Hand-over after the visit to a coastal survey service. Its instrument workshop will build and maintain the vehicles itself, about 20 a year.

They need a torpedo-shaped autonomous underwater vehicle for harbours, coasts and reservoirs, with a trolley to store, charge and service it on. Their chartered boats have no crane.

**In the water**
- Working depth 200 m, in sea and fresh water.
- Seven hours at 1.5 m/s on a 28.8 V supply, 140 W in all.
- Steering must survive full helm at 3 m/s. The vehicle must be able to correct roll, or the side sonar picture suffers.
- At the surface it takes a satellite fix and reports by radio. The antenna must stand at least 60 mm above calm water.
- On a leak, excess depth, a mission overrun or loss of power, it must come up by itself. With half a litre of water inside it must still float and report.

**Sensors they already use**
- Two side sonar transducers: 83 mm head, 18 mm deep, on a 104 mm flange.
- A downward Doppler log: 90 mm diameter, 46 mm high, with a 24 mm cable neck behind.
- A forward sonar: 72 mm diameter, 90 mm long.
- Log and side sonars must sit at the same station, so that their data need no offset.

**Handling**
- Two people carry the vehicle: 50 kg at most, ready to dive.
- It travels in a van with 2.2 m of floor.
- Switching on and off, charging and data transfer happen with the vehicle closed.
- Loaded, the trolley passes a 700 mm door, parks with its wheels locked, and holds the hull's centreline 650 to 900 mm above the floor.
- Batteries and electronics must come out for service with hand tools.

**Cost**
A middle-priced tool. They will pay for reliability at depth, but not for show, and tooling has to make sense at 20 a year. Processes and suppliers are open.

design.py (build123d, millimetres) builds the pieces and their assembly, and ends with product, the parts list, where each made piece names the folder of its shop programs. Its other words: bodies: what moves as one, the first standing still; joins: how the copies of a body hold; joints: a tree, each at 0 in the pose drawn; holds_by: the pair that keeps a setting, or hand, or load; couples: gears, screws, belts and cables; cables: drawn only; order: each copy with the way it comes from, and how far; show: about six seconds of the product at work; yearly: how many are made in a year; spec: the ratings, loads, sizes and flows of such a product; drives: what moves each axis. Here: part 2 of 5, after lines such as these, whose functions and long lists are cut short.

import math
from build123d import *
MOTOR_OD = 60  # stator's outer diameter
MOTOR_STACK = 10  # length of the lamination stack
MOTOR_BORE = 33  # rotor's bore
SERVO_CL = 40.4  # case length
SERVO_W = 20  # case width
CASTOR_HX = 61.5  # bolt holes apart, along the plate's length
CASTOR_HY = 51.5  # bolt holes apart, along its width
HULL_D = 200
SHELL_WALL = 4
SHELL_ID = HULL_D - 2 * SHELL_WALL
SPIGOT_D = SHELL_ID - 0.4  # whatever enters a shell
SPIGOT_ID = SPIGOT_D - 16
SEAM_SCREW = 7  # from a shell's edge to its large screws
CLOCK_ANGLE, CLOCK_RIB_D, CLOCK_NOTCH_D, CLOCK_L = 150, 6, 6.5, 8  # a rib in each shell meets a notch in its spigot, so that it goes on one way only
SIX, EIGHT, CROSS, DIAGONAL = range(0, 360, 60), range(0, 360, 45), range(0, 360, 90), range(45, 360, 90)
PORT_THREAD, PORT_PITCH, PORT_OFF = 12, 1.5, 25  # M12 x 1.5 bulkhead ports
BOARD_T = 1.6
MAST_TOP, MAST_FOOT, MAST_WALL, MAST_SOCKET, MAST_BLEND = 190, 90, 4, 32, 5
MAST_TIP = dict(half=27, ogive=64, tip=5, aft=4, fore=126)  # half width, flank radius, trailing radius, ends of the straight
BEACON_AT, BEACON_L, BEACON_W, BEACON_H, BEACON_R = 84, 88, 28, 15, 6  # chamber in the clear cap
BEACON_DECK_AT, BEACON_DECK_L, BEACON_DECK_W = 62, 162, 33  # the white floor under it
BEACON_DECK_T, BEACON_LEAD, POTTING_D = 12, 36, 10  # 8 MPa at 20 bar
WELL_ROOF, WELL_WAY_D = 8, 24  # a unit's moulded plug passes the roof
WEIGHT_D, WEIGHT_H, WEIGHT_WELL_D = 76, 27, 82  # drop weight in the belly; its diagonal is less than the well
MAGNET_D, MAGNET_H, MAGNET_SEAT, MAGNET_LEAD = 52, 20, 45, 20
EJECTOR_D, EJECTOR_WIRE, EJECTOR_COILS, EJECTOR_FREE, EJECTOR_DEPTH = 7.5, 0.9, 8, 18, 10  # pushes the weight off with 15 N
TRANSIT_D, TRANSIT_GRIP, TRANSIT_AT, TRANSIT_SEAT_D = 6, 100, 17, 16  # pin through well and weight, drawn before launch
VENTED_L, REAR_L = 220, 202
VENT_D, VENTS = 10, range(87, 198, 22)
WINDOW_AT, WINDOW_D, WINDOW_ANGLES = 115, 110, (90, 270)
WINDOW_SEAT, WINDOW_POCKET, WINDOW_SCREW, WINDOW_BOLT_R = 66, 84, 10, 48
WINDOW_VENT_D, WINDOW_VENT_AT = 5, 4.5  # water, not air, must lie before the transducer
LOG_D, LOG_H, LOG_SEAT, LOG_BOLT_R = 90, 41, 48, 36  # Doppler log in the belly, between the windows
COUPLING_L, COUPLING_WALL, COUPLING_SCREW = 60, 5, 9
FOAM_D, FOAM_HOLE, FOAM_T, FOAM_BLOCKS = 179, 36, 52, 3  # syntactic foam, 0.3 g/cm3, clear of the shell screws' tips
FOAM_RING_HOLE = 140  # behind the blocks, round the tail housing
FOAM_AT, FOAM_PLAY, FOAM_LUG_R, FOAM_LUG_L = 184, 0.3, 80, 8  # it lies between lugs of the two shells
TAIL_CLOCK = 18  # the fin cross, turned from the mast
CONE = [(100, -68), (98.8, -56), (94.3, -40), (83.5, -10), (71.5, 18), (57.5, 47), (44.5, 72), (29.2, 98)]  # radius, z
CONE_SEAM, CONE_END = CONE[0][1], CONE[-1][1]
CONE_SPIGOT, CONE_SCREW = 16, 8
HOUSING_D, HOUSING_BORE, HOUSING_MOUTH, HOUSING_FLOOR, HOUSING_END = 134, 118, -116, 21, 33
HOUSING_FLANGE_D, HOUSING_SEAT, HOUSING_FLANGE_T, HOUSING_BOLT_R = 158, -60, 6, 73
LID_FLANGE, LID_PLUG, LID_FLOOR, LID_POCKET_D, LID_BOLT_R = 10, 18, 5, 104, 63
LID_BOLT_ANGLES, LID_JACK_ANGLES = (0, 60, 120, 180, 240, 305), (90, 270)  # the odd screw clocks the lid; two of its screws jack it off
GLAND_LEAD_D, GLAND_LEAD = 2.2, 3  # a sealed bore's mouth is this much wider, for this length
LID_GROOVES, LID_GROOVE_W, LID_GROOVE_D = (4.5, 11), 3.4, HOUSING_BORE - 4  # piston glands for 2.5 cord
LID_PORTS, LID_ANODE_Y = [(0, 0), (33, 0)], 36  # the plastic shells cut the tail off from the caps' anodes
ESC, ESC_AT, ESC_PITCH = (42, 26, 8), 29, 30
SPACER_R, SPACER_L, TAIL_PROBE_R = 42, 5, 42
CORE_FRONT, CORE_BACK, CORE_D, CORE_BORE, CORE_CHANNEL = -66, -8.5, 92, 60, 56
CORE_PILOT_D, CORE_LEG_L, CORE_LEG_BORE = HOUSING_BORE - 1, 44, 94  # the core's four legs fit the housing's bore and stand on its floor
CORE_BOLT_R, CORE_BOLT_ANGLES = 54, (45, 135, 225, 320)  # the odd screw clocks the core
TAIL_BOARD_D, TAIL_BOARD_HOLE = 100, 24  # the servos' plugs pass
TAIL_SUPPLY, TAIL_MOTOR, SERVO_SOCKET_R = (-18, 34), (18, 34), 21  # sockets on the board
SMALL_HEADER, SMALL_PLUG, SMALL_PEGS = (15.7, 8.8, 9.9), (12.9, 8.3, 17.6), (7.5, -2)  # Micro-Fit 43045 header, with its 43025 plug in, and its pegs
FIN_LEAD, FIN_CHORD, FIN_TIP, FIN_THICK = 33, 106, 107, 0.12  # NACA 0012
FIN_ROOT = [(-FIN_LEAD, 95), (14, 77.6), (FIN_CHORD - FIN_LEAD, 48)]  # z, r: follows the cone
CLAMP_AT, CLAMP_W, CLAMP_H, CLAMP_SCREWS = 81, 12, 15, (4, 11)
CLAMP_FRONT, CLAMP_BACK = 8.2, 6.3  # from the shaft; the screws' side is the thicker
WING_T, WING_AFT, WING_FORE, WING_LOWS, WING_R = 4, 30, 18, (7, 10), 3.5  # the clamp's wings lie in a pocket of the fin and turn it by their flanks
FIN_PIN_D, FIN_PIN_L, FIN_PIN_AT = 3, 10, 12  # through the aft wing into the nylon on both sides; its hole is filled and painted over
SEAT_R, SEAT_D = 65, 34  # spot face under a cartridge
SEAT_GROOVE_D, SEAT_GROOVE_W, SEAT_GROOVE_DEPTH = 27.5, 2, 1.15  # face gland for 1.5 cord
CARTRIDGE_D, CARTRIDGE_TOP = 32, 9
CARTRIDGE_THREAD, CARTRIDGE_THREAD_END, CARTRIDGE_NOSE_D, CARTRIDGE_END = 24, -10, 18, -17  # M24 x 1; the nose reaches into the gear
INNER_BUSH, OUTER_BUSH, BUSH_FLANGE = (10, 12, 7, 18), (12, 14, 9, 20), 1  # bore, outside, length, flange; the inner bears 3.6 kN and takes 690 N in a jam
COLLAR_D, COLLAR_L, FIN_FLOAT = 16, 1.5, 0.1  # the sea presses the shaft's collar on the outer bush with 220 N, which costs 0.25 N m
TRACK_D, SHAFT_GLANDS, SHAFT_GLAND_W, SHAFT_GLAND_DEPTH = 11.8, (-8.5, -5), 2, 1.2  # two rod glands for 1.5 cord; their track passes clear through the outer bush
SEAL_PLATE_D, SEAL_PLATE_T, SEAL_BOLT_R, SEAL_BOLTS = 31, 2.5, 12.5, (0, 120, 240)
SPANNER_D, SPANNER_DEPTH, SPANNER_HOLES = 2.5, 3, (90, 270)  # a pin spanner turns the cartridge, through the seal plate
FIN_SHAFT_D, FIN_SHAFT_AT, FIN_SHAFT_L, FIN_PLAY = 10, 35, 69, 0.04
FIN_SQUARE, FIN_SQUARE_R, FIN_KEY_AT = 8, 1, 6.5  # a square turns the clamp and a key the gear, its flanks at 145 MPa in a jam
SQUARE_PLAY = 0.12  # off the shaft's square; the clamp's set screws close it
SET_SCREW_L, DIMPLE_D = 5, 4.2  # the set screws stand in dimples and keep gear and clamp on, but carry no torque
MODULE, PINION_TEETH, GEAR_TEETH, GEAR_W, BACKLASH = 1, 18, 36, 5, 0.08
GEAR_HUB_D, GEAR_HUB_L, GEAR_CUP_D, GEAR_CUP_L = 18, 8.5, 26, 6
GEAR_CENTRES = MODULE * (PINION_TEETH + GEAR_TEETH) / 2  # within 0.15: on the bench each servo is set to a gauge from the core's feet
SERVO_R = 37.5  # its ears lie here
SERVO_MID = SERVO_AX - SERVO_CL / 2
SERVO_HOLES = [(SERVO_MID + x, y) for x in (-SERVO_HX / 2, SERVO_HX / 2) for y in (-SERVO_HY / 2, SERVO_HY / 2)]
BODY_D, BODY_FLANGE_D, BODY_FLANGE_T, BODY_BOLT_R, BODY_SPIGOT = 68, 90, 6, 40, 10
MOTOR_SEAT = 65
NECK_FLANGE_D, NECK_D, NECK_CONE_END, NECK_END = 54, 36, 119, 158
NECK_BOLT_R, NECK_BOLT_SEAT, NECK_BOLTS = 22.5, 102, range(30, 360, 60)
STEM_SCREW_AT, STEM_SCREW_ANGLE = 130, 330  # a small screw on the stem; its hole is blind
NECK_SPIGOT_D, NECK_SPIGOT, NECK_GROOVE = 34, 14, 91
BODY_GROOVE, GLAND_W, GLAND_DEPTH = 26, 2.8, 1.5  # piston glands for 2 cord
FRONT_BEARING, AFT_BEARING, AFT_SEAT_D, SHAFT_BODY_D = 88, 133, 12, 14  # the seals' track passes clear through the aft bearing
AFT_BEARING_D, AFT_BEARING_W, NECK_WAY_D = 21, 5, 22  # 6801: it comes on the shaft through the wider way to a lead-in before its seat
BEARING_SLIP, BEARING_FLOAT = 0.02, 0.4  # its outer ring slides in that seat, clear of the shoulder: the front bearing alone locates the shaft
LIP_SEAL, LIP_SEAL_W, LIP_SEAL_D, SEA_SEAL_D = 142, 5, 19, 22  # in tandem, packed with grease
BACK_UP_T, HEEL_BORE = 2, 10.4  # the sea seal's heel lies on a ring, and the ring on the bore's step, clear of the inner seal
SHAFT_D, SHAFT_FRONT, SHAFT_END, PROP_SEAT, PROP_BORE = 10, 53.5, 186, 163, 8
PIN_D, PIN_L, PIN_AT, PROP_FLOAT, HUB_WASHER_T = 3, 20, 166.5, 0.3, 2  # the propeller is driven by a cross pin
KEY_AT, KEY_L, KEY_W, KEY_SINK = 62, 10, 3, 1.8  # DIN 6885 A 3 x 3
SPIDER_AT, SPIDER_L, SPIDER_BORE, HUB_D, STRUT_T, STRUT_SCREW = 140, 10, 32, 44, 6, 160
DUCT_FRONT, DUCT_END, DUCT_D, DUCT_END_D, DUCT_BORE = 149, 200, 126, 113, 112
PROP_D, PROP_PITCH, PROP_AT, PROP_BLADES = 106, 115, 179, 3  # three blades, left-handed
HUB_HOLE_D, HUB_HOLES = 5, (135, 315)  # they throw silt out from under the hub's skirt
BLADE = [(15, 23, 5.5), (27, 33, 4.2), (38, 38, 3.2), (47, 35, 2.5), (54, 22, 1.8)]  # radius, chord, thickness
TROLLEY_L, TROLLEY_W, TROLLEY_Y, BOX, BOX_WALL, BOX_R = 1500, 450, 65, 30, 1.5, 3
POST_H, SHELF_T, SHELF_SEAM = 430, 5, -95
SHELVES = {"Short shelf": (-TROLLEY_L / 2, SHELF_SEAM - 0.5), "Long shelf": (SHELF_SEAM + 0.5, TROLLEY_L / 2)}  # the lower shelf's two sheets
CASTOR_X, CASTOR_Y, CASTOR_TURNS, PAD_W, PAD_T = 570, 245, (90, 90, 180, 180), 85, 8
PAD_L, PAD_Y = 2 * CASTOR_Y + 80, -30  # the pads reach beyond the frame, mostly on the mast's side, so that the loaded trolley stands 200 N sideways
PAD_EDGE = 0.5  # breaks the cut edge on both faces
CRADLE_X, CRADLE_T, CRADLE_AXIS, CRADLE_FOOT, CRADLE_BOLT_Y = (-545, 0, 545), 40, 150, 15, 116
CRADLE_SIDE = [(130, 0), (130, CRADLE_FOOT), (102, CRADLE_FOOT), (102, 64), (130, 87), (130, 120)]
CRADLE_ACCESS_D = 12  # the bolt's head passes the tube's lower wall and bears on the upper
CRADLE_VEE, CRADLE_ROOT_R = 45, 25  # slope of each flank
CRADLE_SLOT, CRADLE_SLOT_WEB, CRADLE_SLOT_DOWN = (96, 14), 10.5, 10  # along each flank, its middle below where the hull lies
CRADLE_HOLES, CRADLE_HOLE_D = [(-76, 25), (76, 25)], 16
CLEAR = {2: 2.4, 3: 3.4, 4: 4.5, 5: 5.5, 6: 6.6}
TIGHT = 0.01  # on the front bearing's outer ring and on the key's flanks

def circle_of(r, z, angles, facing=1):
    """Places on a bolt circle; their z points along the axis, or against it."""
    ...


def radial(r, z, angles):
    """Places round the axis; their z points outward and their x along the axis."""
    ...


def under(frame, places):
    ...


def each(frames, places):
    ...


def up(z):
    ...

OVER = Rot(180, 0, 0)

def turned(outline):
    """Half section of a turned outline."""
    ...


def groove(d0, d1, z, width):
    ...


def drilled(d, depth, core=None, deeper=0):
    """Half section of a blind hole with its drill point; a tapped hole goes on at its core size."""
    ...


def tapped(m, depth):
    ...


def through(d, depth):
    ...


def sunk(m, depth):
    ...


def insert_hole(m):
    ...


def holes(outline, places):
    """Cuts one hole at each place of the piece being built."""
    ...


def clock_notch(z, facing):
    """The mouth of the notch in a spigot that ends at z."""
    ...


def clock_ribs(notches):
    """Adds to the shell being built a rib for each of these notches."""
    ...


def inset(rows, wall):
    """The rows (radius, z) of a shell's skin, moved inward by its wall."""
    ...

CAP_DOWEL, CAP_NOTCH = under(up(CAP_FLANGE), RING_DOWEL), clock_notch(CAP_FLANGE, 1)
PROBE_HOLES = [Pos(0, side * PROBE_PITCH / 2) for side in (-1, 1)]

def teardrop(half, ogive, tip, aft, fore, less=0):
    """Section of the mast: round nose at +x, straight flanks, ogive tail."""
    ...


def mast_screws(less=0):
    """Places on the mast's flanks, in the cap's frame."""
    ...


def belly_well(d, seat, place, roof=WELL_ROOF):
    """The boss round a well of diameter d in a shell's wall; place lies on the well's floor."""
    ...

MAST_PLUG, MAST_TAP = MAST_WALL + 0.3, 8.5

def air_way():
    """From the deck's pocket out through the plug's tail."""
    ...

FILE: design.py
def make_mast_cap():
    with BuildPart() as cap:
        revolve(split(teardrop(**MAST_TIP), Plane.ZX, mode=Mode.PRIVATE), Axis.X, 180)
        extrude(teardrop(**MAST_TIP, less=MAST_PLUG), MAST_SOCKET, dir=(0, 0, -1))
        with BuildSketch():
            with Locations((BEACON_DECK_AT, 0)):
                SlotOverall(BEACON_DECK_L, BEACON_DECK_W)
        extrude(amount=-MAST_SOCKET, mode=Mode.SUBTRACT)
        with BuildSketch():
            with Locations((BEACON_AT, 0)):
                RectangleRounded(BEACON_L, BEACON_W, BEACON_R)
        extrude(amount=BEACON_H, mode=Mode.SUBTRACT)
        extrude(up(-BEACON_DECK_T) * air_way(), MAST_SOCKET, dir=(0, 0, -1), mode=Mode.SUBTRACT)
        holes(tapped(3, MAST_TAP), mast_screws(MAST_PLUG))
    return cap.part


def beacon_deck_outline():
    with BuildSketch() as deck:
        with Locations((BEACON_DECK_AT - BEACON_AT, 0)):
            SlotOverall(BEACON_DECK_L - 0.3, BEACON_DECK_W - 0.3)
        with Locations((BEACON_LEAD, 0)):  # the lead is potted in here
            Circle(POTTING_D / 2, mode=Mode.SUBTRACT)
    return deck.sketch


def make_beacon_deck():
    with BuildPart() as deck:
        extrude(beacon_deck_outline(), BEACON_DECK_T)
    return deck.part


WEIGHT_OUT = [(WEIGHT_D - 2, 0), (WEIGHT_D, 1), (WEIGHT_D, WEIGHT_H - 1), (WEIGHT_D - 2, WEIGHT_H)]
WEIGHT_CROSS_D, WEIGHT_CROSS = TRANSIT_D + 1.5, radial(WEIGHT_D / 2, TRANSIT_AT + 0.5, [90])  # passes the pin's ball, and lets the weight off the magnet by 0.25


def make_drop_weight():
    with BuildPart() as weight:
        revolve(turned([(0, 0), *WEIGHT_OUT, (0, WEIGHT_H)]), Axis.Z)
        holes(through(EJECTOR_D + 0.5, EJECTOR_DEPTH), [OVER])
        holes(through(WEIGHT_CROSS_D, WEIGHT_D), WEIGHT_CROSS)
    return weight.part


MAGNET_SCREW_SEAT = 13
EJECTOR_SEAT = MAGNET_SCREW_SEAT + 5  # on the head of the magnet's screw
EJECTOR_L = MAGNET_H + EJECTOR_DEPTH - EJECTOR_SEAT


def make_ejector_spring():
    with BuildPart() as spring:
        revolve(groove(EJECTOR_D - 2 * EJECTOR_WIRE, EJECTOR_D, 0, EJECTOR_L), Axis.Z)
    return spring.part


# ---- Flooded stern
WINDOWS = radial(WINDOW_SEAT, WINDOW_AT, WINDOW_ANGLES)
LOG, LOG_BOLTS = radial(LOG_SEAT, WINDOW_AT, [180])[0], circle_of(LOG_BOLT_R, 0, DIAGONAL)
VENTED_FRONT_SCREWS, VENTED_AFT_SCREWS = radial(HULL_D / 2, SEAM_SCREW, SIX), radial(HULL_D / 2, VENTED_L - COUPLING_SCREW, SIX)
TRANSDUCER_BOLTS = circle_of(WINDOW_BOLT_R, 0, DIAGONAL, -1)
COUPLING_NOTCHES = [clock_notch(side * COUPLING_L / 2, side)[0] for side in (-1, 1)]
CONE_NOTCH = clock_notch(CONE_SEAM - CONE_SPIGOT, -1)


def shell_tube(length):
    return turned([(HULL_D, 0), (HULL_D, length), (SHELL_ID + 1, length), (SHELL_ID, length - 0.5), (SHELL_ID, 0.5), (SHELL_ID + 1, 0)])


def foam_ribs(outline):
    """Adds to the shell being built six ribs of this section, given as (radius, z) from the wall and back to it."""
    rib = Solid.extrude(turned([(2 * r, z) for r, z in outline]).face(), (0, SHELL_WALL, 0))
    add([Rot(0, 0, a) * Pos(0, -SHELL_WALL / 2) * rib for a in range(30, 360, 60)])


def make_vented_shell():
    wall, lugs = SHELL_ID / 2 + 1, FOAM_AT - FOAM_PLAY
    with BuildPart() as shell:
        revolve(shell_tube(VENTED_L), Axis.Z)
        for window in WINDOWS:
            add(belly_well(WINDOW_D, WINDOW_SEAT, window, 3))
        add(belly_well(LOG_D + 1, LOG_SEAT, LOG))
        foam_ribs([(wall, lugs), (FOAM_LUG_R, lugs), (FOAM_LUG_R, lugs - SHELL_WALL), (wall, lugs - FOAM_LUG_L)])
        clock_ribs(CAP_NOTCH + [up(VENTED_L) * COUPLING_NOTCHES[0]])
        holes(through(WINDOW_D, HULL_D / 2 - WINDOW_SEAT), each(WINDOWS, [up(HULL_D / 2 - WINDOW_SEAT)]))
        holes(through(WINDOW_D - 5, 4), WINDOWS)
        holes(through(CLEAR[4], SHELL_WALL + 1), each(WINDOWS, radial(WINDOW_D / 2 + SHELL_WALL, WINDOW_SCREW, [0, 180])))
        holes(through(WINDOW_VENT_D, SHELL_WALL + 1), each(WINDOWS, radial(WINDOW_D / 2 + SHELL_WALL, WINDOW_VENT_AT, [90, 270])))
        holes(through(LOG_D + 1, HULL_D / 2 - LOG_SEAT), [LOG * up(HULL_D / 2 - LOG_SEAT)])
        holes(through(WELL_WAY_D, WELL_ROOF), [LOG])
        holes(insert_hole(4), under(LOG, LOG_BOLTS))
        holes(through(VENT_D, SHELL_WALL + 1), [radial(HULL_D / 2, z, [0])[0] for z in VENTS])
        holes(through(CLEAR[5], SHELL_WALL + 1), VENTED_FRONT_SCREWS)
        holes(sunk(4, SHELL_WALL + 1), VENTED_AFT_SCREWS)
    return shell.part


WINDOW_OD = WINDOW_D - 0.6
WINDOW_INSERTS = radial(WINDOW_OD / 2, WINDOW_SCREW, [0, 180])


def make_side_window():
    axis = Location((0, 0, -WINDOW_SEAT), (0, 90, 0))
    with BuildPart() as room:
        Cylinder(WINDOW_POCKET / 2, HULL_D / 2)
        with Locations(axis):
            Cylinder(SHELL_ID / 2, HULL_D, mode=Mode.INTERSECT)
    with BuildPart() as window:
        revolve(turned([(0, 0), (WINDOW_OD - 1, 0), (WINDOW_OD, 0.5), (WINDOW_OD, HULL_D / 2), (0, HULL_D / 2)]), Axis.Z)
        with Locations(axis):
            Cylinder(HULL_D / 2, HULL_D, mode=Mode.INTERSECT)
        add(room.part, mode=Mode.SUBTRACT)
        holes(insert_hole(4), WINDOW_INSERTS)
        holes(through(2.7, 9), TRANSDUCER_BOLTS)
        holes(through(WINDOW_VENT_D, (WINDOW_D - WINDOW_POCKET) / 2 + 1), radial(WINDOW_OD / 2, WINDOW_VENT_AT, [90, 270]))
    return window.part


COUPLING_OUT = [(SPIGOT_D - 2, -COUPLING_L / 2), (SPIGOT_D, 1 - COUPLING_L / 2), (SPIGOT_D, COUPLING_L / 2 - 1), (SPIGOT_D - 2, COUPLING_L / 2)]
COUPLING_ID = SPIGOT_D - 2 * COUPLING_WALL
COUPLING_IN = [(COUPLING_ID + 2, -COUPLING_L / 2), (COUPLING_ID, 1 - COUPLING_L / 2), (COUPLING_ID, COUPLING_L / 2)]
COUPLING_TAPS = radial(SPIGOT_D / 2, -COUPLING_SCREW, SIX)


def make_shell_coupling():
    with BuildPart() as coupling:
        revolve(turned(COUPLING_OUT + COUPLING_IN[::-1]), Axis.Z)
        holes(through(4, COUPLING_WALL + 1), COUPLING_TAPS)
        holes(through(CLOCK_NOTCH_D, CLOCK_L), COUPLING_NOTCHES)
    return coupling.part


REAR_SCREWS = under(Rot(0, 0, TAIL_CLOCK), radial(HULL_D / 2, REAR_L - CONE_SCREW, EIGHT))


def make_rear_shell():
    wall, guide, lugs = SHELL_ID / 2 + 1, FOAM_D / 2 + FOAM_PLAY, FOAM_AT - VENTED_L + (FOAM_BLOCKS + 1) * FOAM_T + FOAM_PLAY
    with BuildPart() as shell:
        revolve(shell_tube(REAR_L), Axis.Z)
        revolve(groove(SHELL_ID - 7, SHELL_ID + 1, COUPLING_L / 2, 3), Axis.Z)  # stops the coupling
        foam_ribs([(wall, COUPLING_L / 2 + 1), (guide, COUPLING_L / 2 + FOAM_LUG_L), (guide, lugs), (FOAM_LUG_R, lugs), (FOAM_LUG_R, lugs + SHELL_WALL), (wall, lugs + FOAM_LUG_L)])
        clock_ribs(COUPLING_NOTCHES[1:] + under(up(REAR_L - CONE_SEAM) * Rot(0, 0, TAIL_CLOCK), CONE_NOTCH))
        holes(sunk(4, SHELL_WALL + 1), REAR_SCREWS)
        holes(through(VENT_D, SHELL_WALL + 1), [radial(HULL_D / 2, z, [180])[0] for z in (140, 162)])  # flood holes
    return shell.part


def make_foam_block():
    with BuildPart() as foam:
        revolve(groove(FOAM_HOLE, FOAM_D, 0, FOAM_T), Axis.Z)
    return foam.part


def make_foam_ring():
    with BuildPart() as foam:
        revolve(groove(FOAM_RING_HOLE, FOAM_D, 0, FOAM_T), Axis.Z)
    return foam.part


# ---- Tail
CONE_INSERTS = radial(SPIGOT_D / 2, CONE_SEAM - CONE_SCREW, EIGHT)
CONE_MOUNTS = circle_of(HOUSING_BOLT_R, HOUSING_SEAT, DIAGONAL, -1)


def make_tail_cone():
    front, web, mouth = CONE_SEAM - CONE_SPIGOT, HOUSING_SEAT + 9, NECK_FLANGE_D / 2 + 0.2
    room = inset(CONE, SHELL_WALL)[2:-1] + [(mouth, CONE_END - 4.5)]
    with BuildPart() as cone:
        with BuildSketch(Plane.XZ):
            with BuildLine():
                Spline(CONE)
                Polyline(CONE[-1], (mouth, CONE_END), room[-1])
                Spline(room)
                Polyline(room[0], (SPIGOT_ID / 2, web), (HOUSING_D / 2 + 0.3, web), (HOUSING_D / 2 + 0.3, HOUSING_SEAT), (SPIGOT_ID / 2, HOUSING_SEAT),
                         (SPIGOT_ID / 2, front), (SPIGOT_D / 2 - 1, front), (SPIGOT_D / 2, front + 1), (SPIGOT_D / 2, CONE_SEAM), CONE[0])
            make_face()
        revolve(axis=Axis.Z)
        holes(through(CARTRIDGE_D + 1, 32), radial(HULL_D / 2 - 5, 0, CROSS))
        holes(insert_hole(4), CONE_INSERTS + CONE_MOUNTS)
        holes(through(CLOCK_NOTCH_D, CLOCK_L), CONE_NOTCH)
        holes(through(6, 9), circle_of(83, HOUSING_SEAT, CROSS, -1))  # flood holes
    return cone.part


HOUSING_FLANGE = HOUSING_SEAT - HOUSING_FLANGE_T
HOUSING_OUT = [(HOUSING_D - 1, HOUSING_MOUTH), (HOUSING_D, HOUSING_MOUTH + 0.5), (HOUSING_D, HOUSING_FLANGE), (HOUSING_FLANGE_D, HOUSING_FLANGE),
               (HOUSING_FLANGE_D, HOUSING_SEAT), (HOUSING_D, HOUSING_SEAT), (HOUSING_D, 14.5), (HOUSING_D - 20, HOUSING_END)]
CORE_LEG = HOUSING_FLOOR - CORE_LEG_L
HOUSING_IN = [(HOUSING_BORE + GLAND_LEAD_D, HOUSING_MOUTH), (HOUSING_BORE, HOUSING_MOUTH + GLAND_LEAD), (HOUSING_BORE, CORE_LEG - 2), (CORE_PILOT_D, CORE_LEG),
              (CORE_PILOT_D, HOUSING_FLOOR), (BODY_D, HOUSING_FLOOR), (BODY_D, HOUSING_END - GLAND_LEAD), (BODY_D + GLAND_LEAD_D, HOUSING_END)]
HOUSING_CORE_TAPS = circle_of(CORE_BOLT_R, HOUSING_FLOOR, CORE_BOLT_ANGLES, -1)
HOUSING_LID_TAPS = circle_of(LID_BOLT_R, HOUSING_MOUTH, LID_BOLT_ANGLES, -1)
HOUSING_MOUNTS = circle_of(HOUSING_BOLT_R, HOUSING_FLANGE, DIAGONAL, -1)
HOUSING_BODY_TAPS = circle_of(BODY_BOLT_R, HOUSING_END, SIX)
HOUSING_LID_TAP, HOUSING_FLOOR_TAP = 11.5, 7.2
SEATS = radial(SEAT_R, 0, CROSS)


def make_tail_housing():
    with BuildPart() as housing:
        revolve(turned(HOUSING_OUT + HOUSING_IN[::-1]), Axis.Z)
        holes([(0, 3), (SEAT_D, 3), (SEAT_D, 0), (CARTRIDGE_THREAD, 0), (CARTRIDGE_THREAD, -10), (0, -10)], SEATS)
        inner, outer = SEAT_GROOVE_D - SEAT_GROOVE_W, SEAT_GROOVE_D + SEAT_GROOVE_W
        holes([(inner, 1), (outer, 1), (outer, -SEAT_GROOVE_DEPTH), (inner, -SEAT_GROOVE_DEPTH)], SEATS)
        holes(tapped(4, HOUSING_LID_TAP), HOUSING_LID_TAPS)
        holes(through(CLEAR[4], HOUSING_FLANGE_T), HOUSING_MOUNTS)
        holes(tapped(4, HOUSING_FLOOR_TAP), HOUSING_BODY_TAPS + HOUSING_CORE_TAPS)
    return housing.part


LID_PLUG_D, LID_TAP = HOUSING_BORE - 0.1, 9.2
LID_OUT = [(HOUSING_D - 2, -LID_FLANGE), (HOUSING_D, 1 - LID_FLANGE), (HOUSING_D, 0), (LID_PLUG_D, 0), (LID_PLUG_D, LID_PLUG - 2), (LID_PLUG_D - 2, LID_PLUG)]
LID_IN = [(0, LID_FLOOR), (LID_POCKET_D, LID_FLOOR), (LID_POCKET_D, LID_PLUG - 0.5), (LID_POCKET_D + 1, LID_PLUG)]
LID_BOLTS, LID_JACKS = circle_of(LID_BOLT_R, -LID_FLANGE, LID_BOLT_ANGLES, -1), circle_of(LID_BOLT_R, -LID_FLANGE, LID_JACK_ANGLES, -1)
LID_PORT_PLACES = [Pos(x, y, -LID_FLANGE) * OVER for x, y in LID_PORTS]
LID_ANODE, LID_ANODE_TAP = Pos(0, LID_ANODE_Y, -LID_FLANGE) * OVER, 8.5
LID_ESC_TAPS = [Pos(side * ESC_PITCH / 2, ESC_AT, LID_FLOOR) for side in (-1, 1)]
LID_PROBE = circle_of(TAIL_PROBE_R, LID_FLOOR, [180])[0]  # its pads lie 7 above the housing's lowest line
LID_PROBE_TAPS = under(LID_PROBE, PROBE_HOLES)


def make_tail_lid():
    with BuildPart() as lid:
        revolve(turned([(0, -LID_FLANGE)] + LID_OUT + LID_IN[::-1]), Axis.Z)
        for z in LID_GROOVES:
            revolve(groove(LID_GROOVE_D, HOUSING_D, z, LID_GROOVE_W), Axis.Z, mode=Mode.SUBTRACT)
        holes(through(CLEAR[4], LID_FLANGE), LID_BOLTS)
        holes(through(4, LID_FLANGE), LID_JACKS)
        holes(through(PORT_THREAD, LID_FLANGE + LID_FLOOR), LID_PORT_PLACES)
        holes(tapped(6, LID_ANODE_TAP), [LID_ANODE])
        holes(tapped(3, LID_TAP), LID_ESC_TAPS + LID_PROBE_TAPS)
    return lid.part


TAIL_HEADERS = [Pos(*at) * Rot(0, 0, 90) for at in (TAIL_SUPPLY, TAIL_MOTOR)]


def make_tail_board():
    with BuildPart() as board:
        with BuildSketch():
            Circle(TAIL_BOARD_D / 2)
            Circle(TAIL_BOARD_HOLE / 2, mode=Mode.SUBTRACT)
            with PolarLocations(SPACER_R, 4, start_angle=DIAGONAL[0]):
                Circle(2.15, mode=Mode.SUBTRACT)
            with Locations([TAIL_HEADERS[1] * Pos(side * SMALL_PEGS[0], SMALL_PEGS[1]) for side in (-1, 1)]):
                Circle(0.5, mode=Mode.SUBTRACT)
        extrude(amount=BOARD_T)
    return board.part


SERVOS = radial(SERVO_R, -GEAR_CENTRES, CROSS)
CORE_OUT = [(CORE_D - 1, CORE_FRONT), (CORE_D, CORE_FRONT + 0.5), (CORE_D, CORE_LEG), (CORE_PILOT_D - 0.08, CORE_LEG), (CORE_PILOT_D - 0.08, HOUSING_FLOOR - 1), (CORE_PILOT_D - 2, HOUSING_FLOOR)]
CORE_IN = [(CORE_BORE + 2, CORE_FRONT), (CORE_BORE, CORE_FRONT + 1), (CORE_BORE, CORE_BACK - 0.5), (CORE_BORE + 1, CORE_BACK), (CORE_LEG_BORE, CORE_BACK), (CORE_LEG_BORE, HOUSING_FLOOR)]
CORE_SCREWS = circle_of(CORE_BOLT_R, CORE_LEG, CORE_BOLT_ANGLES, -1)
CORE_SPACERS, CORE_TAP, CORE_WALL = circle_of(SPACER_R, CORE_FRONT, DIAGONAL, -1), 11, 11
POCKET_L, POCKET_W, POCKET_RELIEF_D = SERVO_CL + 0.6, SERVO_W + 0.2, 5
POCKET_RELIEFS = [Pos(SERVO_MID + x * (POCKET_L / 2 - 1), y * (POCKET_W / 2 - 1)) for x in (-1, 1) for y in (-1, 1)] + [Pos(SERVO_MID + POCKET_L / 2, 0)]  # for the case's corners and its lead
SERVO_TAPS = [Pos(x, y) for x, y in SERVO_HOLES]
HUB_ROOM, HUB_ROOM_D, HUB_ROOM_DEPTH = Pos(GEAR_CENTRES, 0), GEAR_HUB_D + 2, SERVO_R - FIN_SHAFT_AT + 1


def make_servo_core():
    with BuildPart() as core:
        revolve(turned(CORE_OUT + CORE_IN[::-1]), Axis.Z)
        with Locations(SERVOS):
            Box(HOUSING_D, CORE_CHANNEL, SERVO_R, align=(Align.CENTER, Align.CENTER, Align.MIN), mode=Mode.SUBTRACT)
        with Locations(each(SERVOS, [Pos(SERVO_MID, 0)])):
            Box(POCKET_L, POCKET_W, 2 * CORE_WALL, mode=Mode.SUBTRACT)
        holes(through(POCKET_RELIEF_D, CORE_WALL), each(SERVOS, POCKET_RELIEFS))
        holes(through(HUB_ROOM_D, HUB_ROOM_DEPTH), each(SERVOS, [HUB_ROOM]))
        holes(through(4, CORE_WALL), each(SERVOS, SERVO_TAPS))
        holes(through(CLEAR[4], CORE_LEG_L), CORE_SCREWS)
        holes(tapped(4, CORE_TAP), CORE_SPACERS)
    return core.part


# ---- Fin drive
BUSH_SEAT = CARTRIDGE_TOP - COLLAR_L - 2 * FIN_FLOAT - BUSH_FLANGE  # under the outer bush's flange
BUSH_FLOOR, CARTRIDGE_BORE, CARTRIDGE_POCKET_D = BUSH_SEAT + BUSH_FLANGE - OUTER_BUSH[2] - 0.2, INNER_BUSH[1], OUTER_BUSH[3] + 0.4
SHAFT_GLAND_D = TRACK_D + 2 * SHAFT_GLAND_DEPTH
CARTRIDGE_RELIEF, CARTRIDGE_RELIEF_D, CARTRIDGE_TAP = 2, CARTRIDGE_THREAD - 1.5, 4.2
CARTRIDGE_OUT = [(CARTRIDGE_NOSE_D, CARTRIDGE_END), (CARTRIDGE_NOSE_D, CARTRIDGE_THREAD_END), (CARTRIDGE_THREAD - 1.4, CARTRIDGE_THREAD_END), (CARTRIDGE_THREAD, CARTRIDGE_THREAD_END + 0.7),
                 (CARTRIDGE_THREAD, 0), (CARTRIDGE_D, 0), (CARTRIDGE_D, CARTRIDGE_TOP)]
CARTRIDGE_IN = [(CARTRIDGE_BORE + 1, CARTRIDGE_END), (CARTRIDGE_BORE, CARTRIDGE_END + 0.8), (CARTRIDGE_BORE, BUSH_FLOOR), (OUTER_BUSH[1], BUSH_FLOOR), (OUTER_BUSH[1], BUSH_SEAT - 0.8),
                (OUTER_BUSH[1] + 1, BUSH_SEAT), (CARTRIDGE_POCKET_D, BUSH_SEAT), (CARTRIDGE_POCKET_D, CARTRIDGE_TOP)]
CARTRIDGE_TAPS, CARTRIDGE_PINS = circle_of(SEAL_BOLT_R, CARTRIDGE_TOP, SEAL_BOLTS), circle_of(SEAL_BOLT_R, CARTRIDGE_TOP, SPANNER_HOLES)


def make_seal_cartridge():
    with BuildPart() as cartridge:
        revolve(turned(CARTRIDGE_OUT + CARTRIDGE_IN[::-1]), Axis.Z)
        revolve(groove(CARTRIDGE_RELIEF_D, CARTRIDGE_D, -CARTRIDGE_RELIEF, CARTRIDGE_RELIEF), Axis.Z, mode=Mode.SUBTRACT)
        for z in SHAFT_GLANDS:
            revolve(groove(TRACK_D, SHAFT_GLAND_D, z, SHAFT_GLAND_W), Axis.Z, mode=Mode.SUBTRACT)
        holes(tapped(2, CARTRIDGE_TAP), CARTRIDGE_TAPS)
        holes(drilled(SPANNER_D, SPANNER_DEPTH), CARTRIDGE_PINS)
    return cartridge.part


SEAL_PLATE_OUT = [(SEAL_PLATE_D, 0), (SEAL_PLATE_D, SEAL_PLATE_T - 0.4), (SEAL_PLATE_D - 0.8, SEAL_PLATE_T)]
SEAL_PLATE_HOLE, SEAL_PLATE_SCREWS = FIN_SHAFT_D + 0.5, circle_of(SEAL_BOLT_R, SEAL_PLATE_T, SEAL_BOLTS)
SEAL_PLATE_PINS = circle_of(SEAL_BOLT_R, SEAL_PLATE_T, SPANNER_HOLES)


def make_seal_plate():
    with BuildPart() as plate:
        revolve(turned(SEAL_PLATE_OUT + [(SEAL_PLATE_HOLE, SEAL_PLATE_T), (SEAL_PLATE_HOLE, 0)]), Axis.Z)
        holes(sunk(2, SEAL_PLATE_T), SEAL_PLATE_SCREWS)
        holes(through(SPANNER_D + 0.5, SEAL_PLATE_T), SEAL_PLATE_PINS)
    return plate.part


SHAFT_SEAT, SQUARE_AT = SEAT_R - FIN_SHAFT_AT, CLAMP_AT - FIN_SHAFT_AT
TRACK_AT, JOURNAL_AT, COLLAR_AT = SHAFT_SEAT + SHAFT_GLANDS[0] - 0.5, SHAFT_SEAT + BUSH_FLOOR + 0.2, SHAFT_SEAT + BUSH_SEAT + BUSH_FLANGE + FIN_FLOAT
SLIP_D, JOURNAL_D, SQUARE_AF = FIN_SHAFT_D - FIN_PLAY, OUTER_BUSH[0] - FIN_PLAY, FIN_SQUARE - SQUARE_PLAY
FIN_SPIGOT_D = FIN_SQUARE - 0.3  # steadies the fin's tip
FIN_SHAFT_INNER = [(SLIP_D - 1, 0), (SLIP_D, 0.5), (SLIP_D, TRACK_AT - 1.5), (TRACK_D - 1, TRACK_AT - 1.5), (TRACK_D, TRACK_AT), (TRACK_D, JOURNAL_AT - 0.3), (JOURNAL_D, JOURNAL_AT),
                   (JOURNAL_D, COLLAR_AT), (COLLAR_D, COLLAR_AT)]
FIN_SHAFT_OUTER = [(FIN_SPIGOT_D - 1.2, FIN_SHAFT_L), (FIN_SPIGOT_D, FIN_SHAFT_L - 1.5), (FIN_SPIGOT_D, SQUARE_AT + CLAMP_H - 0.5), (SLIP_D, SQUARE_AT + CLAMP_H - 1.5),
                   (SLIP_D, COLLAR_AT + COLLAR_L), (COLLAR_D, COLLAR_AT + COLLAR_L)]
FIN_KEY_SEAT = radial(FIN_SHAFT_D / 2 - KEY_SINK, FIN_KEY_AT, [0])[0]
GEAR_TAP, CLAMP_TAPS = radial(GEAR_HUB_D / 2, GEAR_HUB_L / 2, [180]), [radial(CLAMP_FRONT, z, [-90])[0] for z in CLAMP_SCREWS]
GEAR_DIMPLE, CLAMP_DIMPLES = each(GEAR_TAP, [up(1 - SET_SCREW_L)]), each(under(up(SQUARE_AT), CLAMP_TAPS), [up(1 - SET_SCREW_L)])


def make_fin_shaft():
    with BuildPart() as shaft:
        revolve(turned([(0, 0), *FIN_SHAFT_INNER, *FIN_SHAFT_OUTER[::-1], (0, FIN_SHAFT_L)]), Axis.Z)
        with BuildSketch(Plane.XY.offset(SQUARE_AT)):
            Circle(FIN_SHAFT_D)
            Rectangle(SQUARE_AF, SQUARE_AF, mode=Mode.SUBTRACT)
        extrude(amount=CLAMP_H, mode=Mode.SUBTRACT)
        with BuildSketch(Plane(FIN_KEY_SEAT)):
            SlotOverall(KEY_L, KEY_W - TIGHT)
        extrude(amount=KEY_W, mode=Mode.SUBTRACT)
        holes(through(DIMPLE_D, 1), GEAR_DIMPLE + CLAMP_DIMPLES)
    return shaft.part


def gear_outline(teeth):
    """Involute teeth at 20 degrees, the first on +x."""
    pitch = MODULE * teeth / 2
    base, root, tip = pitch * math.cos(math.radians(20)), pitch - 1.25 * MODULE, pitch + MODULE
    roll = lambda r: math.sqrt((r / base) ** 2 - 1) - math.acos(base / r)
    half = lambda r: (math.pi * MODULE / 2 - BACKLASH) / (2 * pitch) + roll(pitch) - roll(max(r, base))
    at = lambda r, a: (r * math.cos(a), r * math.sin(a))
    step = 2 * math.pi / teeth
    with BuildSketch() as wheel:
        with BuildLine():
            for a in [k * step for k in range(teeth)]:
                for side in (-1, 1):
                    ThreePointArc([at(r, a + side * half(r)) for r in (root, pitch, tip)])
                ThreePointArc(at(tip, a - half(tip)), at(tip, a), at(tip, a + half(tip)))
                ThreePointArc(at(root, a + half(root)), at(root, a + step / 2), at(root, a + step - half(root)))
        make_face()
    return wheel.sketch


GEAR_D, GEAR_RIM = MODULE * (GEAR_TEETH + 2), GEAR_HUB_L + GEAR_CUP_L
GEAR_L, GEAR_KEYWAY = GEAR_RIM + GEAR_W, FIN_SHAFT_D / 2 + 1.4
GEAR_OUT = [(GEAR_HUB_D - 1, 0), (GEAR_HUB_D, 0.5), (GEAR_HUB_D, GEAR_HUB_L), (GEAR_CUP_D, GEAR_HUB_L), (GEAR_CUP_D, GEAR_RIM), (GEAR_D, GEAR_RIM), (GEAR_D, GEAR_L)]

GEAR_CUP_BORE, GEAR_CUP_FLOOR = CARTRIDGE_NOSE_D + 1, SHAFT_SEAT + CARTRIDGE_END - BUSH_FLANGE - 0.4  # the inner bush lies in the plane of the teeth


def make_fin_gear():
    with BuildPart() as gear:
        revolve(turned([(0, 0), *GEAR_OUT[:5], (0, GEAR_RIM)]), Axis.Z)
        extrude(up(GEAR_RIM) * gear_outline(GEAR_TEETH), GEAR_W, dir=(0, 0, 1))
        holes(through(FIN_SHAFT_D, GEAR_L), [up(GEAR_L)])
        holes(through(GEAR_CUP_BORE, GEAR_L - GEAR_CUP_FLOOR), [up(GEAR_L)])
        Box(GEAR_KEYWAY, KEY_W, GEAR_L, align=(Align.MIN, Align.CENTER, Align.MIN), mode=Mode.SUBTRACT)
        holes(through(4, GEAR_HUB_D / 2), GEAR_TAP)
    return gear.part


FIN_PIN = Pos(FIN_PIN_AT, 0, CLAMP_H / 2) * Rot(-90, 0, 0)


def clamp_outline():
    """Block and wings from the side; the fore wing stays above the fin's root."""
    half = CLAMP_W / 2
    with BuildSketch() as side:
        Polygon((-half, 0), (WING_AFT, 0), (WING_AFT, CLAMP_H), (-WING_FORE, CLAMP_H), (-WING_FORE, WING_LOWS[1]), (-half, WING_LOWS[0]), align=None)
        fillet(side.vertices().sort_by_distance((-half, WING_LOWS[0]))[0], WING_R)
    return Plane.XZ * side.sketch


def make_fin_clamp():
    with BuildPart() as clamp:
        with Locations((0, CLAMP_BACK)):
            Box(CLAMP_W, CLAMP_FRONT + CLAMP_BACK, CLAMP_H, align=(Align.CENTER, Align.MAX, Align.MIN))
        extrude(clamp_outline(), WING_T / 2, both=True)
        with BuildSketch():
            RectangleRounded(FIN_SQUARE, FIN_SQUARE, FIN_SQUARE_R)
        extrude(amount=CLAMP_H, mode=Mode.SUBTRACT)
        holes(through(4, CLAMP_FRONT), CLAMP_TAPS)
        holes(through(FIN_PIN_D - TIGHT, WING_T), [FIN_PIN * up(WING_T / 2)])
    return clamp.part


def make_fin():
    def flank(u):
        return 5 * FIN_THICK * FIN_CHORD * (0.2969 * u ** 0.5 - 0.126 * u - 0.3516 * u ** 2 + 0.2843 * u ** 3 - 0.1015 * u ** 4) + 0.5 * u ** 2

    side = [(u * FIN_CHORD - FIN_LEAD, flank(u)) for u in (0.01, 0.04, 0.1, 0.2, 0.35, 0.55, 0.78, 1)]
    root = [(z, r - CLAMP_AT) for z, r in FIN_ROOT]
    top = FIN_TIP - CLAMP_AT
    with BuildPart() as fin:
        with BuildSketch(Plane.XY.offset(top)):
            with BuildLine():
                Spline(*side[::-1], (-FIN_LEAD, 0), *[(x, -y) for x, y in side])
                Line(side[-1], (side[-1][0], -side[-1][1]))
            make_face()
        extrude(amount=FIN_TIP, dir=(0, 0, -1))
        with BuildSketch(Plane.XZ):
            with BuildLine():
                first, last = (root[0][0] - 1, root[0][1] + 0.3), (root[2][0] + 1, root[2][1] - 0.5)
                ThreePointArc(first, root[1], last)
                Polyline(last, (last[0], -FIN_TIP), (first[0], -FIN_TIP), first)
            make_face()
            with Locations((0, CLAMP_H)):
                Rectangle(CLAMP_W + 0.3, 2 * CLAMP_H, align=(Align.CENTER, Align.MAX))
        extrude(amount=FIN_CHORD, both=True, mode=Mode.SUBTRACT)
        with Locations((-WING_FORE - 0.3, 0, CLAMP_H)):
            Box(WING_FORE + WING_AFT + 0.6, WING_T + 0.3, 2 * CLAMP_H, align=(Align.MIN, Align.CENTER, Align.MAX), mode=Mode.SUBTRACT)
        holes(through(FIN_SQUARE, FIN_SHAFT_L + 0.5 - SQUARE_AT - CLAMP_H), [up(CLAMP_H) * OVER])
        holes(through(FIN_PIN_D + 0.1, FIN_PIN_L), [FIN_PIN * up(FIN_PIN_L / 2)])
    return fin.part


# ---- Thruster; body, neck and shaft have z = 0 at the cone's end
def neck_frame(outline):
    return [(d, z - CONE_END) for d, z in outline]


BODY_FRONT, BODY_FLANGE = HOUSING_END - BODY_SPIGOT, HOUSING_END + BODY_FLANGE_T
BODY_OUT = neck_frame([(BODY_D - 1.6, BODY_FRONT), (BODY_D - 0.1, BODY_FRONT + 1.5), (BODY_D - 0.1, HOUSING_END), (BODY_FLANGE_D, HOUSING_END),
                       (BODY_FLANGE_D, BODY_FLANGE), (BODY_D, BODY_FLANGE), (BODY_D, 73), (NECK_FLANGE_D, 85), (NECK_FLANGE_D, CONE_END)])
BODY_IN = neck_frame([(MOTOR_OD + 1, BODY_FRONT), (MOTOR_OD + 0.05, BODY_FRONT + 1), (MOTOR_OD + 0.05, MOTOR_SEAT), (MOTOR_OD - 2, MOTOR_SEAT), (MOTOR_OD - 2, 72),
                      (NECK_SPIGOT_D, 72), (NECK_SPIGOT_D, CONE_END - GLAND_LEAD), (NECK_SPIGOT_D + GLAND_LEAD_D, CONE_END)])
BODY_GLAND = (BODY_D - 2 * GLAND_DEPTH, BODY_GROOVE - CONE_END, GLAND_W)
BODY_BOLTS = circle_of(BODY_BOLT_R, BODY_FLANGE - CONE_END, SIX)
BODY_TAPS, BODY_TAP = circle_of(NECK_BOLT_R, 0, NECK_BOLTS), 7


def make_thruster_body():
    with BuildPart() as body:
        revolve(turned(BODY_OUT + BODY_IN[::-1]), Axis.Z)
        revolve(groove(BODY_D + 1, *BODY_GLAND), Axis.Z, mode=Mode.SUBTRACT)
        holes(through(CLEAR[4], BODY_FLANGE_T), BODY_BOLTS)
        holes(tapped(3, BODY_TAP), BODY_TAPS)
    return body.part


NECK_FRONT = CONE_END - NECK_SPIGOT
NECK_OUT = neck_frame([(NECK_SPIGOT_D - 1.6, NECK_FRONT), (NECK_SPIGOT_D - 0.06, NECK_FRONT + 1.5), (NECK_SPIGOT_D - 0.06, CONE_END), (NECK_FLANGE_D, CONE_END),
                       (NECK_FLANGE_D, NECK_BOLT_SEAT), (NECK_FLANGE_D - 5, NECK_BOLT_SEAT), (NECK_D, NECK_CONE_END), (NECK_D, SPIDER_AT), (SPIDER_BORE - 0.04, SPIDER_AT),
                       (SPIDER_BORE - 0.04, NECK_END - 0.7), (SPIDER_BORE - 1.4, NECK_END)])
AFT_SHOULDER, BACK_UP = AFT_BEARING + AFT_BEARING_W, LIP_SEAL + LIP_SEAL_W + 0.5
AFT_BORE, AFT_BORE_END = AFT_BEARING_D + BEARING_SLIP, AFT_SHOULDER + BEARING_FLOAT
NECK_BEARINGS = neck_frame([(27, NECK_FRONT), (26 - TIGHT, NECK_FRONT + 0.5), (26 - TIGHT, FRONT_BEARING + 8), (NECK_WAY_D + 1, FRONT_BEARING + 8), (NECK_WAY_D, FRONT_BEARING + 8.5),
                            (NECK_WAY_D, AFT_BEARING - 1.5), (AFT_BORE, AFT_BEARING), (AFT_BORE, AFT_BORE_END),
                            (AFT_BEARING_D - 2, AFT_BORE_END), (AFT_BEARING_D - 2, AFT_SHOULDER + 1), (HEEL_BORE, AFT_SHOULDER + 1)])  # 6000 and 6801
NECK_SEALS = neck_frame([(SEA_SEAL_D + 0.8, NECK_END), (SEA_SEAL_D, NECK_END - 1), (SEA_SEAL_D, BACK_UP), (LIP_SEAL_D + 0.5, BACK_UP), (LIP_SEAL_D, BACK_UP - 0.5), (LIP_SEAL_D, LIP_SEAL),
                         (HEEL_BORE, LIP_SEAL)])
SEAL_CLIP = BACK_UP + BACK_UP_T + LIP_SEAL_W
NECK_GLAND = (NECK_SPIGOT_D - 2 * GLAND_DEPTH, NECK_GROOVE - CONE_END, GLAND_W)
NECK_CLIPS = [(27.2, FRONT_BEARING - 1.3 - CONE_END, 1.3), (23, SEAL_CLIP - CONE_END, 1.1)]  # DIN 472 26 x 1.2 and 22 x 1
NECK_BORE_D, NECK_BORE_TOP = 6, 16
NECK_SCREWS = circle_of(NECK_BOLT_R, NECK_BOLT_SEAT - CONE_END, NECK_BOLTS)
STEM_SCREW, STEM_TAP = radial(NECK_D / 2, STEM_SCREW_AT - CONE_END, [STEM_SCREW_ANGLE]), 3.7


def make_thruster_neck():
    with BuildPart() as neck:
        revolve(turned(NECK_OUT + NECK_SEALS + NECK_BEARINGS[::-1]), Axis.Z)
        revolve(groove(NECK_SPIGOT_D + 1, *NECK_GLAND), Axis.Z, mode=Mode.SUBTRACT)
        for clip in NECK_CLIPS:
            revolve(groove(SHAFT_D + 2, *clip), Axis.Z, mode=Mode.SUBTRACT)
        holes([(0, NECK_BORE_TOP), (NECK_BORE_D, NECK_BORE_TOP), (NECK_BORE_D, 0), (CLEAR[3], 0), (CLEAR[3], CONE_END - NECK_BOLT_SEAT), (0, CONE_END - NECK_BOLT_SEAT)], NECK_SCREWS)
        holes(tapped(2, STEM_TAP), STEM_SCREW)
    return neck.part


BACK_UP_D = SEA_SEAL_D - 0.06


def make_seal_backing():
    with BuildPart() as ring:
        revolve(groove(HEEL_BORE, BACK_UP_D, 0, BACK_UP_T), Axis.Z)
        chamfer(ring.edges().group_by(Axis.Z)[0].sort_by(SortBy.LENGTH)[-1], 0.3)
    return ring.part


SHAFT_OUT = neck_frame([(SHAFT_D - 1, SHAFT_FRONT), (SHAFT_D - 0.03, SHAFT_FRONT + 0.5), (SHAFT_D - 0.03, FRONT_BEARING - 1), (SHAFT_D, FRONT_BEARING - 0.5),
                        (SHAFT_D, FRONT_BEARING + 8), (SHAFT_BODY_D, FRONT_BEARING + 8), (SHAFT_BODY_D, AFT_BEARING), (AFT_SEAT_D, AFT_BEARING),
                        (AFT_SEAT_D, AFT_SHOULDER), (AFT_SEAT_D - 1, AFT_SHOULDER + 0.5), (SHAFT_D, AFT_SHOULDER + 0.5),
                        (SHAFT_D, PROP_SEAT - 1.2), (SHAFT_D - 0.7, PROP_SEAT), (PROP_BORE - 0.2, PROP_SEAT), (PROP_BORE - 0.2, SHAFT_END - 0.5), (PROP_BORE - 1.2, SHAFT_END)])
SHAFT_TAP = 12.5
KEY_SEAT = radial(SHAFT_D / 2 - KEY_SINK, KEY_AT - CONE_END, [0])[0]
PIN_HOLE = radial(PROP_BORE / 2, PIN_AT - CONE_END, [0])


def make_propeller_shaft():
    front, end = SHAFT_OUT[0][1], SHAFT_OUT[-1][1]
    with BuildPart() as shaft:
        revolve(turned([(0, front), *SHAFT_OUT, (0, end)]), Axis.Z)
        with BuildSketch(Plane(KEY_SEAT)):
            SlotOverall(KEY_L, KEY_W - TIGHT)
        extrude(amount=KEY_W, mode=Mode.SUBTRACT)
        holes(through(PIN_D + 0.1, PROP_BORE), PIN_HOLE)
        holes(tapped(3, SHAFT_TAP), [up(front) * OVER])
        holes(tapped(4, SHAFT_TAP), [up(end)])
    return shaft.part


ROTOR_FRONT, ROTOR_END = MOTOR_SEAT - MOTOR_STACK - 2, MOTOR_SEAT + 2
HUB_L = FRONT_BEARING - ROTOR_FRONT
HUB_OUT = [(d, z - ROTOR_FRONT) for d, z in [(MOTOR_BORE - 1, ROTOR_FRONT), (MOTOR_BORE - 0.04, ROTOR_FRONT + 0.5), (MOTOR_BORE - 0.04, ROTOR_END), (MOTOR_BORE + 4, ROTOR_END),
                                             (MOTOR_BORE + 4, ROTOR_END + 2), (15, ROTOR_END + 2), (15, FRONT_BEARING)]]
HUB_KEYWAY = SHAFT_D / 2 + 1.4


def make_rotor_hub():
    with BuildPart() as hub:
        revolve(turned(HUB_OUT + [(SHAFT_D, HUB_L), (SHAFT_D, 0)]), Axis.Z)
        Box(HUB_KEYWAY, KEY_W, HUB_L, align=(Align.MIN, Align.CENTER, Align.MIN), mode=Mode.SUBTRACT)
    return hub.part


STRUT_D, STRUT_TIP = DUCT_BORE - 0.1, STRUT_SCREW - SPIDER_AT
SPIDER_OUT = [(HUB_D - 1, 0), (HUB_D, 0.5), (HUB_D, 2), (STRUT_D, STRUT_TIP - 4), (STRUT_D, STRUT_TIP + 4)]
SPIDER_IN = [(SPIDER_BORE + 1, 0), (SPIDER_BORE, 0.5), (SPIDER_BORE, SPIDER_L), (HUB_D + 2, SPIDER_L), (STRUT_D - 24, STRUT_TIP + 4)]
STRUT_TAPS, STRUT_TAP = radial(STRUT_D / 2, STRUT_TIP, CROSS), 7.5
SPIDER_SCREWS, SPIDER_ROOT = (135, 225), 4.5
SPIDER_TAPS = radial(HUB_D / 2 + 1, SPIDER_L / 2, SPIDER_SCREWS)


def spider_gaps():
    """The four quarters between the struts."""
    with BuildSketch() as gaps:
        Circle(DUCT_D)
        Circle(HUB_D / 2 + 1, mode=Mode.SUBTRACT)
        Rectangle(3 * DUCT_D, STRUT_T, mode=Mode.SUBTRACT)
        Rectangle(STRUT_T, 3 * DUCT_D, mode=Mode.SUBTRACT)
        fillet(gaps.vertices().filter_by(lambda v: math.hypot(v.X, v.Y) < HUB_D), SPIDER_ROOT)
    return gaps.sketch


def make_strut_spider():
    with BuildPart() as spider:
        revolve(turned(SPIDER_OUT + SPIDER_IN[::-1]), Axis.Z)
        extrude(spider_gaps(), STRUT_TIP + 4, dir=(0, 0, 1), mode=Mode.SUBTRACT)
        holes(tapped(3, STRUT_TAP), STRUT_TAPS)
        holes(through(4, 9), SPIDER_TAPS)
    return spider.part


DUCT_L, DUCT_LIP = DUCT_END - DUCT_FRONT, 1.5
DUCT_OUT = [(DUCT_D - 2 * DUCT_LIP, 0), (DUCT_D, DUCT_LIP), (DUCT_END_D, DUCT_L)]
DUCT_IN = [(DUCT_D - 6, 0), (DUCT_BORE + 2.5, 2.5), (DUCT_BORE, 6.5), (DUCT_BORE, STRUT_SCREW + 6 - DUCT_FRONT), (DUCT_END_D - 4, DUCT_L)]
DUCT_SCREWS = radial(DUCT_D / 2 - 1.3, STRUT_SCREW - DUCT_FRONT, CROSS)


def make_duct():
    with BuildPart() as duct:
        revolve(turned(DUCT_OUT + DUCT_IN[::-1]), Axis.Z)
        holes(sunk(3, 7), DUCT_SCREWS)
    return duct.part


PROP_WASHER = SHAFT_END - PROP_FLOAT - PROP_SEAT  # the washer is tight on the shaft's end, not on the nylon


def make_propeller():
    skirt, tail = SPIDER_AT + SPIDER_L + 2 - PROP_SEAT, DUCT_END - 1 - PROP_SEAT
    with BuildPart() as blade:
        for r, chord, thick in BLADE:
            with BuildSketch(Plane(radial(r, PROP_AT - PROP_SEAT, [0])[0])):
                Ellipse(chord / 2, thick / 2, rotation=90 - math.degrees(math.atan(PROP_PITCH / (2 * math.pi * r))))
        loft()
        Cylinder(PROP_D / 2, HULL_D, mode=Mode.INTERSECT)
    with BuildPart() as propeller:
        with BuildSketch(Plane.XZ):
            with BuildLine():
                flank = Line((HUB_D / 2, skirt), (HUB_D / 2, 10))
                TangentArc(flank @ 1, (11, tail), tangent=(0, 1))
                Polyline((11, tail), (7, tail), (7, PROP_WASHER), (0, PROP_WASHER), (0, 0), (SPIDER_BORE / 2 + 1.5, 0), (SPIDER_BORE / 2 + 1.5, skirt), flank @ 0)
            make_face()
        revolve(axis=Axis.Z)
        with PolarLocations(0, PROP_BLADES):
            add(blade.part)
        with BuildSketch():
            Circle(PROP_BORE / 2)
        extrude(amount=PROP_WASHER, mode=Mode.SUBTRACT)
        with Locations(up(PIN_AT + PIN_D - PROP_SEAT)):  # slot for the drive pin
            Box(PIN_L + 0.6, PIN_D + 0.3, 4 * PIN_D, align=(Align.CENTER, Align.CENTER, Align.MAX), mode=Mode.SUBTRACT)
        holes(through(HUB_HOLE_D, (HUB_D - PIN_L) / 2), radial(HUB_D / 2, 0, HUB_HOLES))
    return propeller.part


# ---- Trolley and cradles
CROSS_L = TROLLEY_W - 2 * BOX
CRADLE_BOLTS = [Pos(0, y - TROLLEY_Y) for y in (-CRADLE_BOLT_Y, CRADLE_BOLT_Y)]
CRADLE_ACCESS = [up(-BOX / 2) * p * OVER for p in CRADLE_BOLTS]
CASTOR_BOLTS = [Pos(x * CASTOR_HX / 2, y * CASTOR_HY / 2) for x in (-1, 1) for y in (-1, 1)]
PAD_CASTORS = [Pos(0, y) for y in (-CASTOR_Y, CASTOR_Y)]
PAD_TAPS = each(PAD_CASTORS, under(up(PAD_T), CASTOR_BOLTS))


def box_tube(length, plane):
    with BuildPart() as tube:
        with BuildSketch(plane):
            RectangleRounded(BOX, BOX, BOX_R)
            RectangleRounded(BOX - 2 * BOX_WALL, BOX - 2 * BOX_WALL, BOX_R - BOX_WALL, mode=Mode.SUBTRACT)
        extrude(amount=length / 2, both=True)
    return tube.part


def mitred_rail(length):
    """Its long side is at -y."""
    with BuildPart() as rail:
        add(box_tube(length, Plane.YZ))
        for side in (-1, 1):
            split(bisect_by=Plane((side * (length - BOX) / 2, 0, 0), z_dir=(side, 1, 0)), keep=Keep.BOTTOM)
    return rail.part


def make_long_rail():
    return mitred_rail(TROLLEY_L)


def make_end_rail():
    return mitred_rail(TROLLEY_W)


def make_cross_rail():
    return box_tube(CROSS_L, Plane.XZ)


def make_post():
    return box_tube(POST_H, Plane.XY)


def make_cradle_rail():
    with BuildPart() as rail:
        add(make_cross_rail())
        holes(through(CLEAR[6], BOX), under(up(BOX / 2), CRADLE_BOLTS))
        holes(through(CRADLE_ACCESS_D, BOX / 2), CRADLE_ACCESS)
    return rail.part


def castor_pad_outline():
    with BuildSketch() as pad:
        RectangleRounded(PAD_W, PAD_L, 10)
    return pad.sketch


def make_castor_pad():
    with BuildPart() as pad:
        extrude(castor_pad_outline(), PAD_T)
        chamfer(pad.edges().filter_by(Plane.XY), PAD_EDGE)
        holes(through(8, PAD_T), PAD_TAPS)
    return pad.part


TOP_SHELF_HOLES = each([Pos(x, 0, SHELF_T) for x in CRADLE_X], CRADLE_BOLTS)


def top_shelf_outline():
    with BuildSketch() as shelf:
        RectangleRounded(TROLLEY_L, TROLLEY_W, 2)
    return shelf.sketch


def make_top_shelf():
    with BuildPart() as shelf:
        extrude(top_shelf_outline(), SHELF_T)
        holes(through(CLEAR[6], SHELF_T), TOP_SHELF_HOLES)
    return shelf.part


def lower_shelf_outline(name):
    """One sheet, notched round its posts."""
    start, end = SHELVES[name]
    with BuildSketch() as shelf:
        Rectangle(end - start, TROLLEY_W)
        for x, width in ((-TROLLEY_L / 2, 2 * BOX), (0, BOX), (TROLLEY_L / 2, 2 * BOX)):
            with Locations((x - (start + end) / 2, 0)), GridLocations(0, TROLLEY_W, 1, 2):
                RectangleRounded(width + 3, 2 * BOX + 3, 3.5, mode=Mode.SUBTRACT)
    return shelf.sketch


def make_short_shelf():
    with BuildPart() as shelf:
        extrude(lower_shelf_outline("Short shelf"), SHELF_T)
    return shelf.part


def make_long_shelf():
    with BuildPart() as shelf:
        extrude(lower_shelf_outline("Long shelf"), SHELF_T)
    return shelf.part


def cradle_outline():
    vee, top = math.radians(CRADLE_VEE), CRADLE_SIDE[-1][1]
    root = CRADLE_AXIS - HULL_D / 2 / math.cos(vee)
    half = [*CRADLE_SIDE, ((top - root) / math.tan(vee), top)]
    with BuildSketch() as side:
        Polygon(*half, (0, root), *[(-y, z) for y, z in half[::-1]], align=None)
        fillet(side.vertices().filter_by(lambda v: abs(abs(v.X) - CRADLE_SIDE[2][0]) < 0.1), 6)
        fillet(side.vertices().filter_by(lambda v: abs(v.X) < 0.1), CRADLE_ROOT_R)
        with Locations([Pos(0, CRADLE_AXIS) * Rot(0, 0, hand * CRADLE_VEE) * Pos(-hand * CRADLE_SLOT_DOWN, -HULL_D / 2 - CRADLE_SLOT_WEB) for hand in (-1, 1)]):
            SlotOverall(*CRADLE_SLOT, align=(Align.CENTER, Align.MAX), mode=Mode.SUBTRACT)
    return side.sketch


CRADLE_FEET = [Pos(y, 0, 0) * Rot(90, 0, 0) for y in (-CRADLE_BOLT_Y, CRADLE_BOLT_Y)]


def make_cradle():
    with BuildPart() as cradle:
        extrude(cradle_outline(), CRADLE_T / 2, both=True)
        holes(through(CRADLE_HOLE_D, CRADLE_T), [Pos(y, z, CRADLE_T / 2) for y, z in CRADLE_HOLES])
        holes(through(CLEAR[6], CRADLE_FOOT), CRADLE_FEET)
    return cradle.part


# ---- Bought parts
def solid_of(outline):
    with BuildPart() as part:
        revolve(turned(outline), Axis.Z)
    return part.part


def hexagon(across, z):
    with BuildSketch(Plane.XY.offset(z)) as flats:
        RegularPolygon(across / 2, 6, major_radius=False)
    return flats.sketch


def shank(m, length):
    return [(0, -length), (0.77 * m, -length), (m, 0.12 * m - length)]


def socket_screw(outline, across, depth):
    with BuildPart() as screw:
        revolve(turned(outline), Axis.Z)
        extrude(hexagon(across, outline[-1][1]), -depth, mode=Mode.SUBTRACT)
    return screw.part
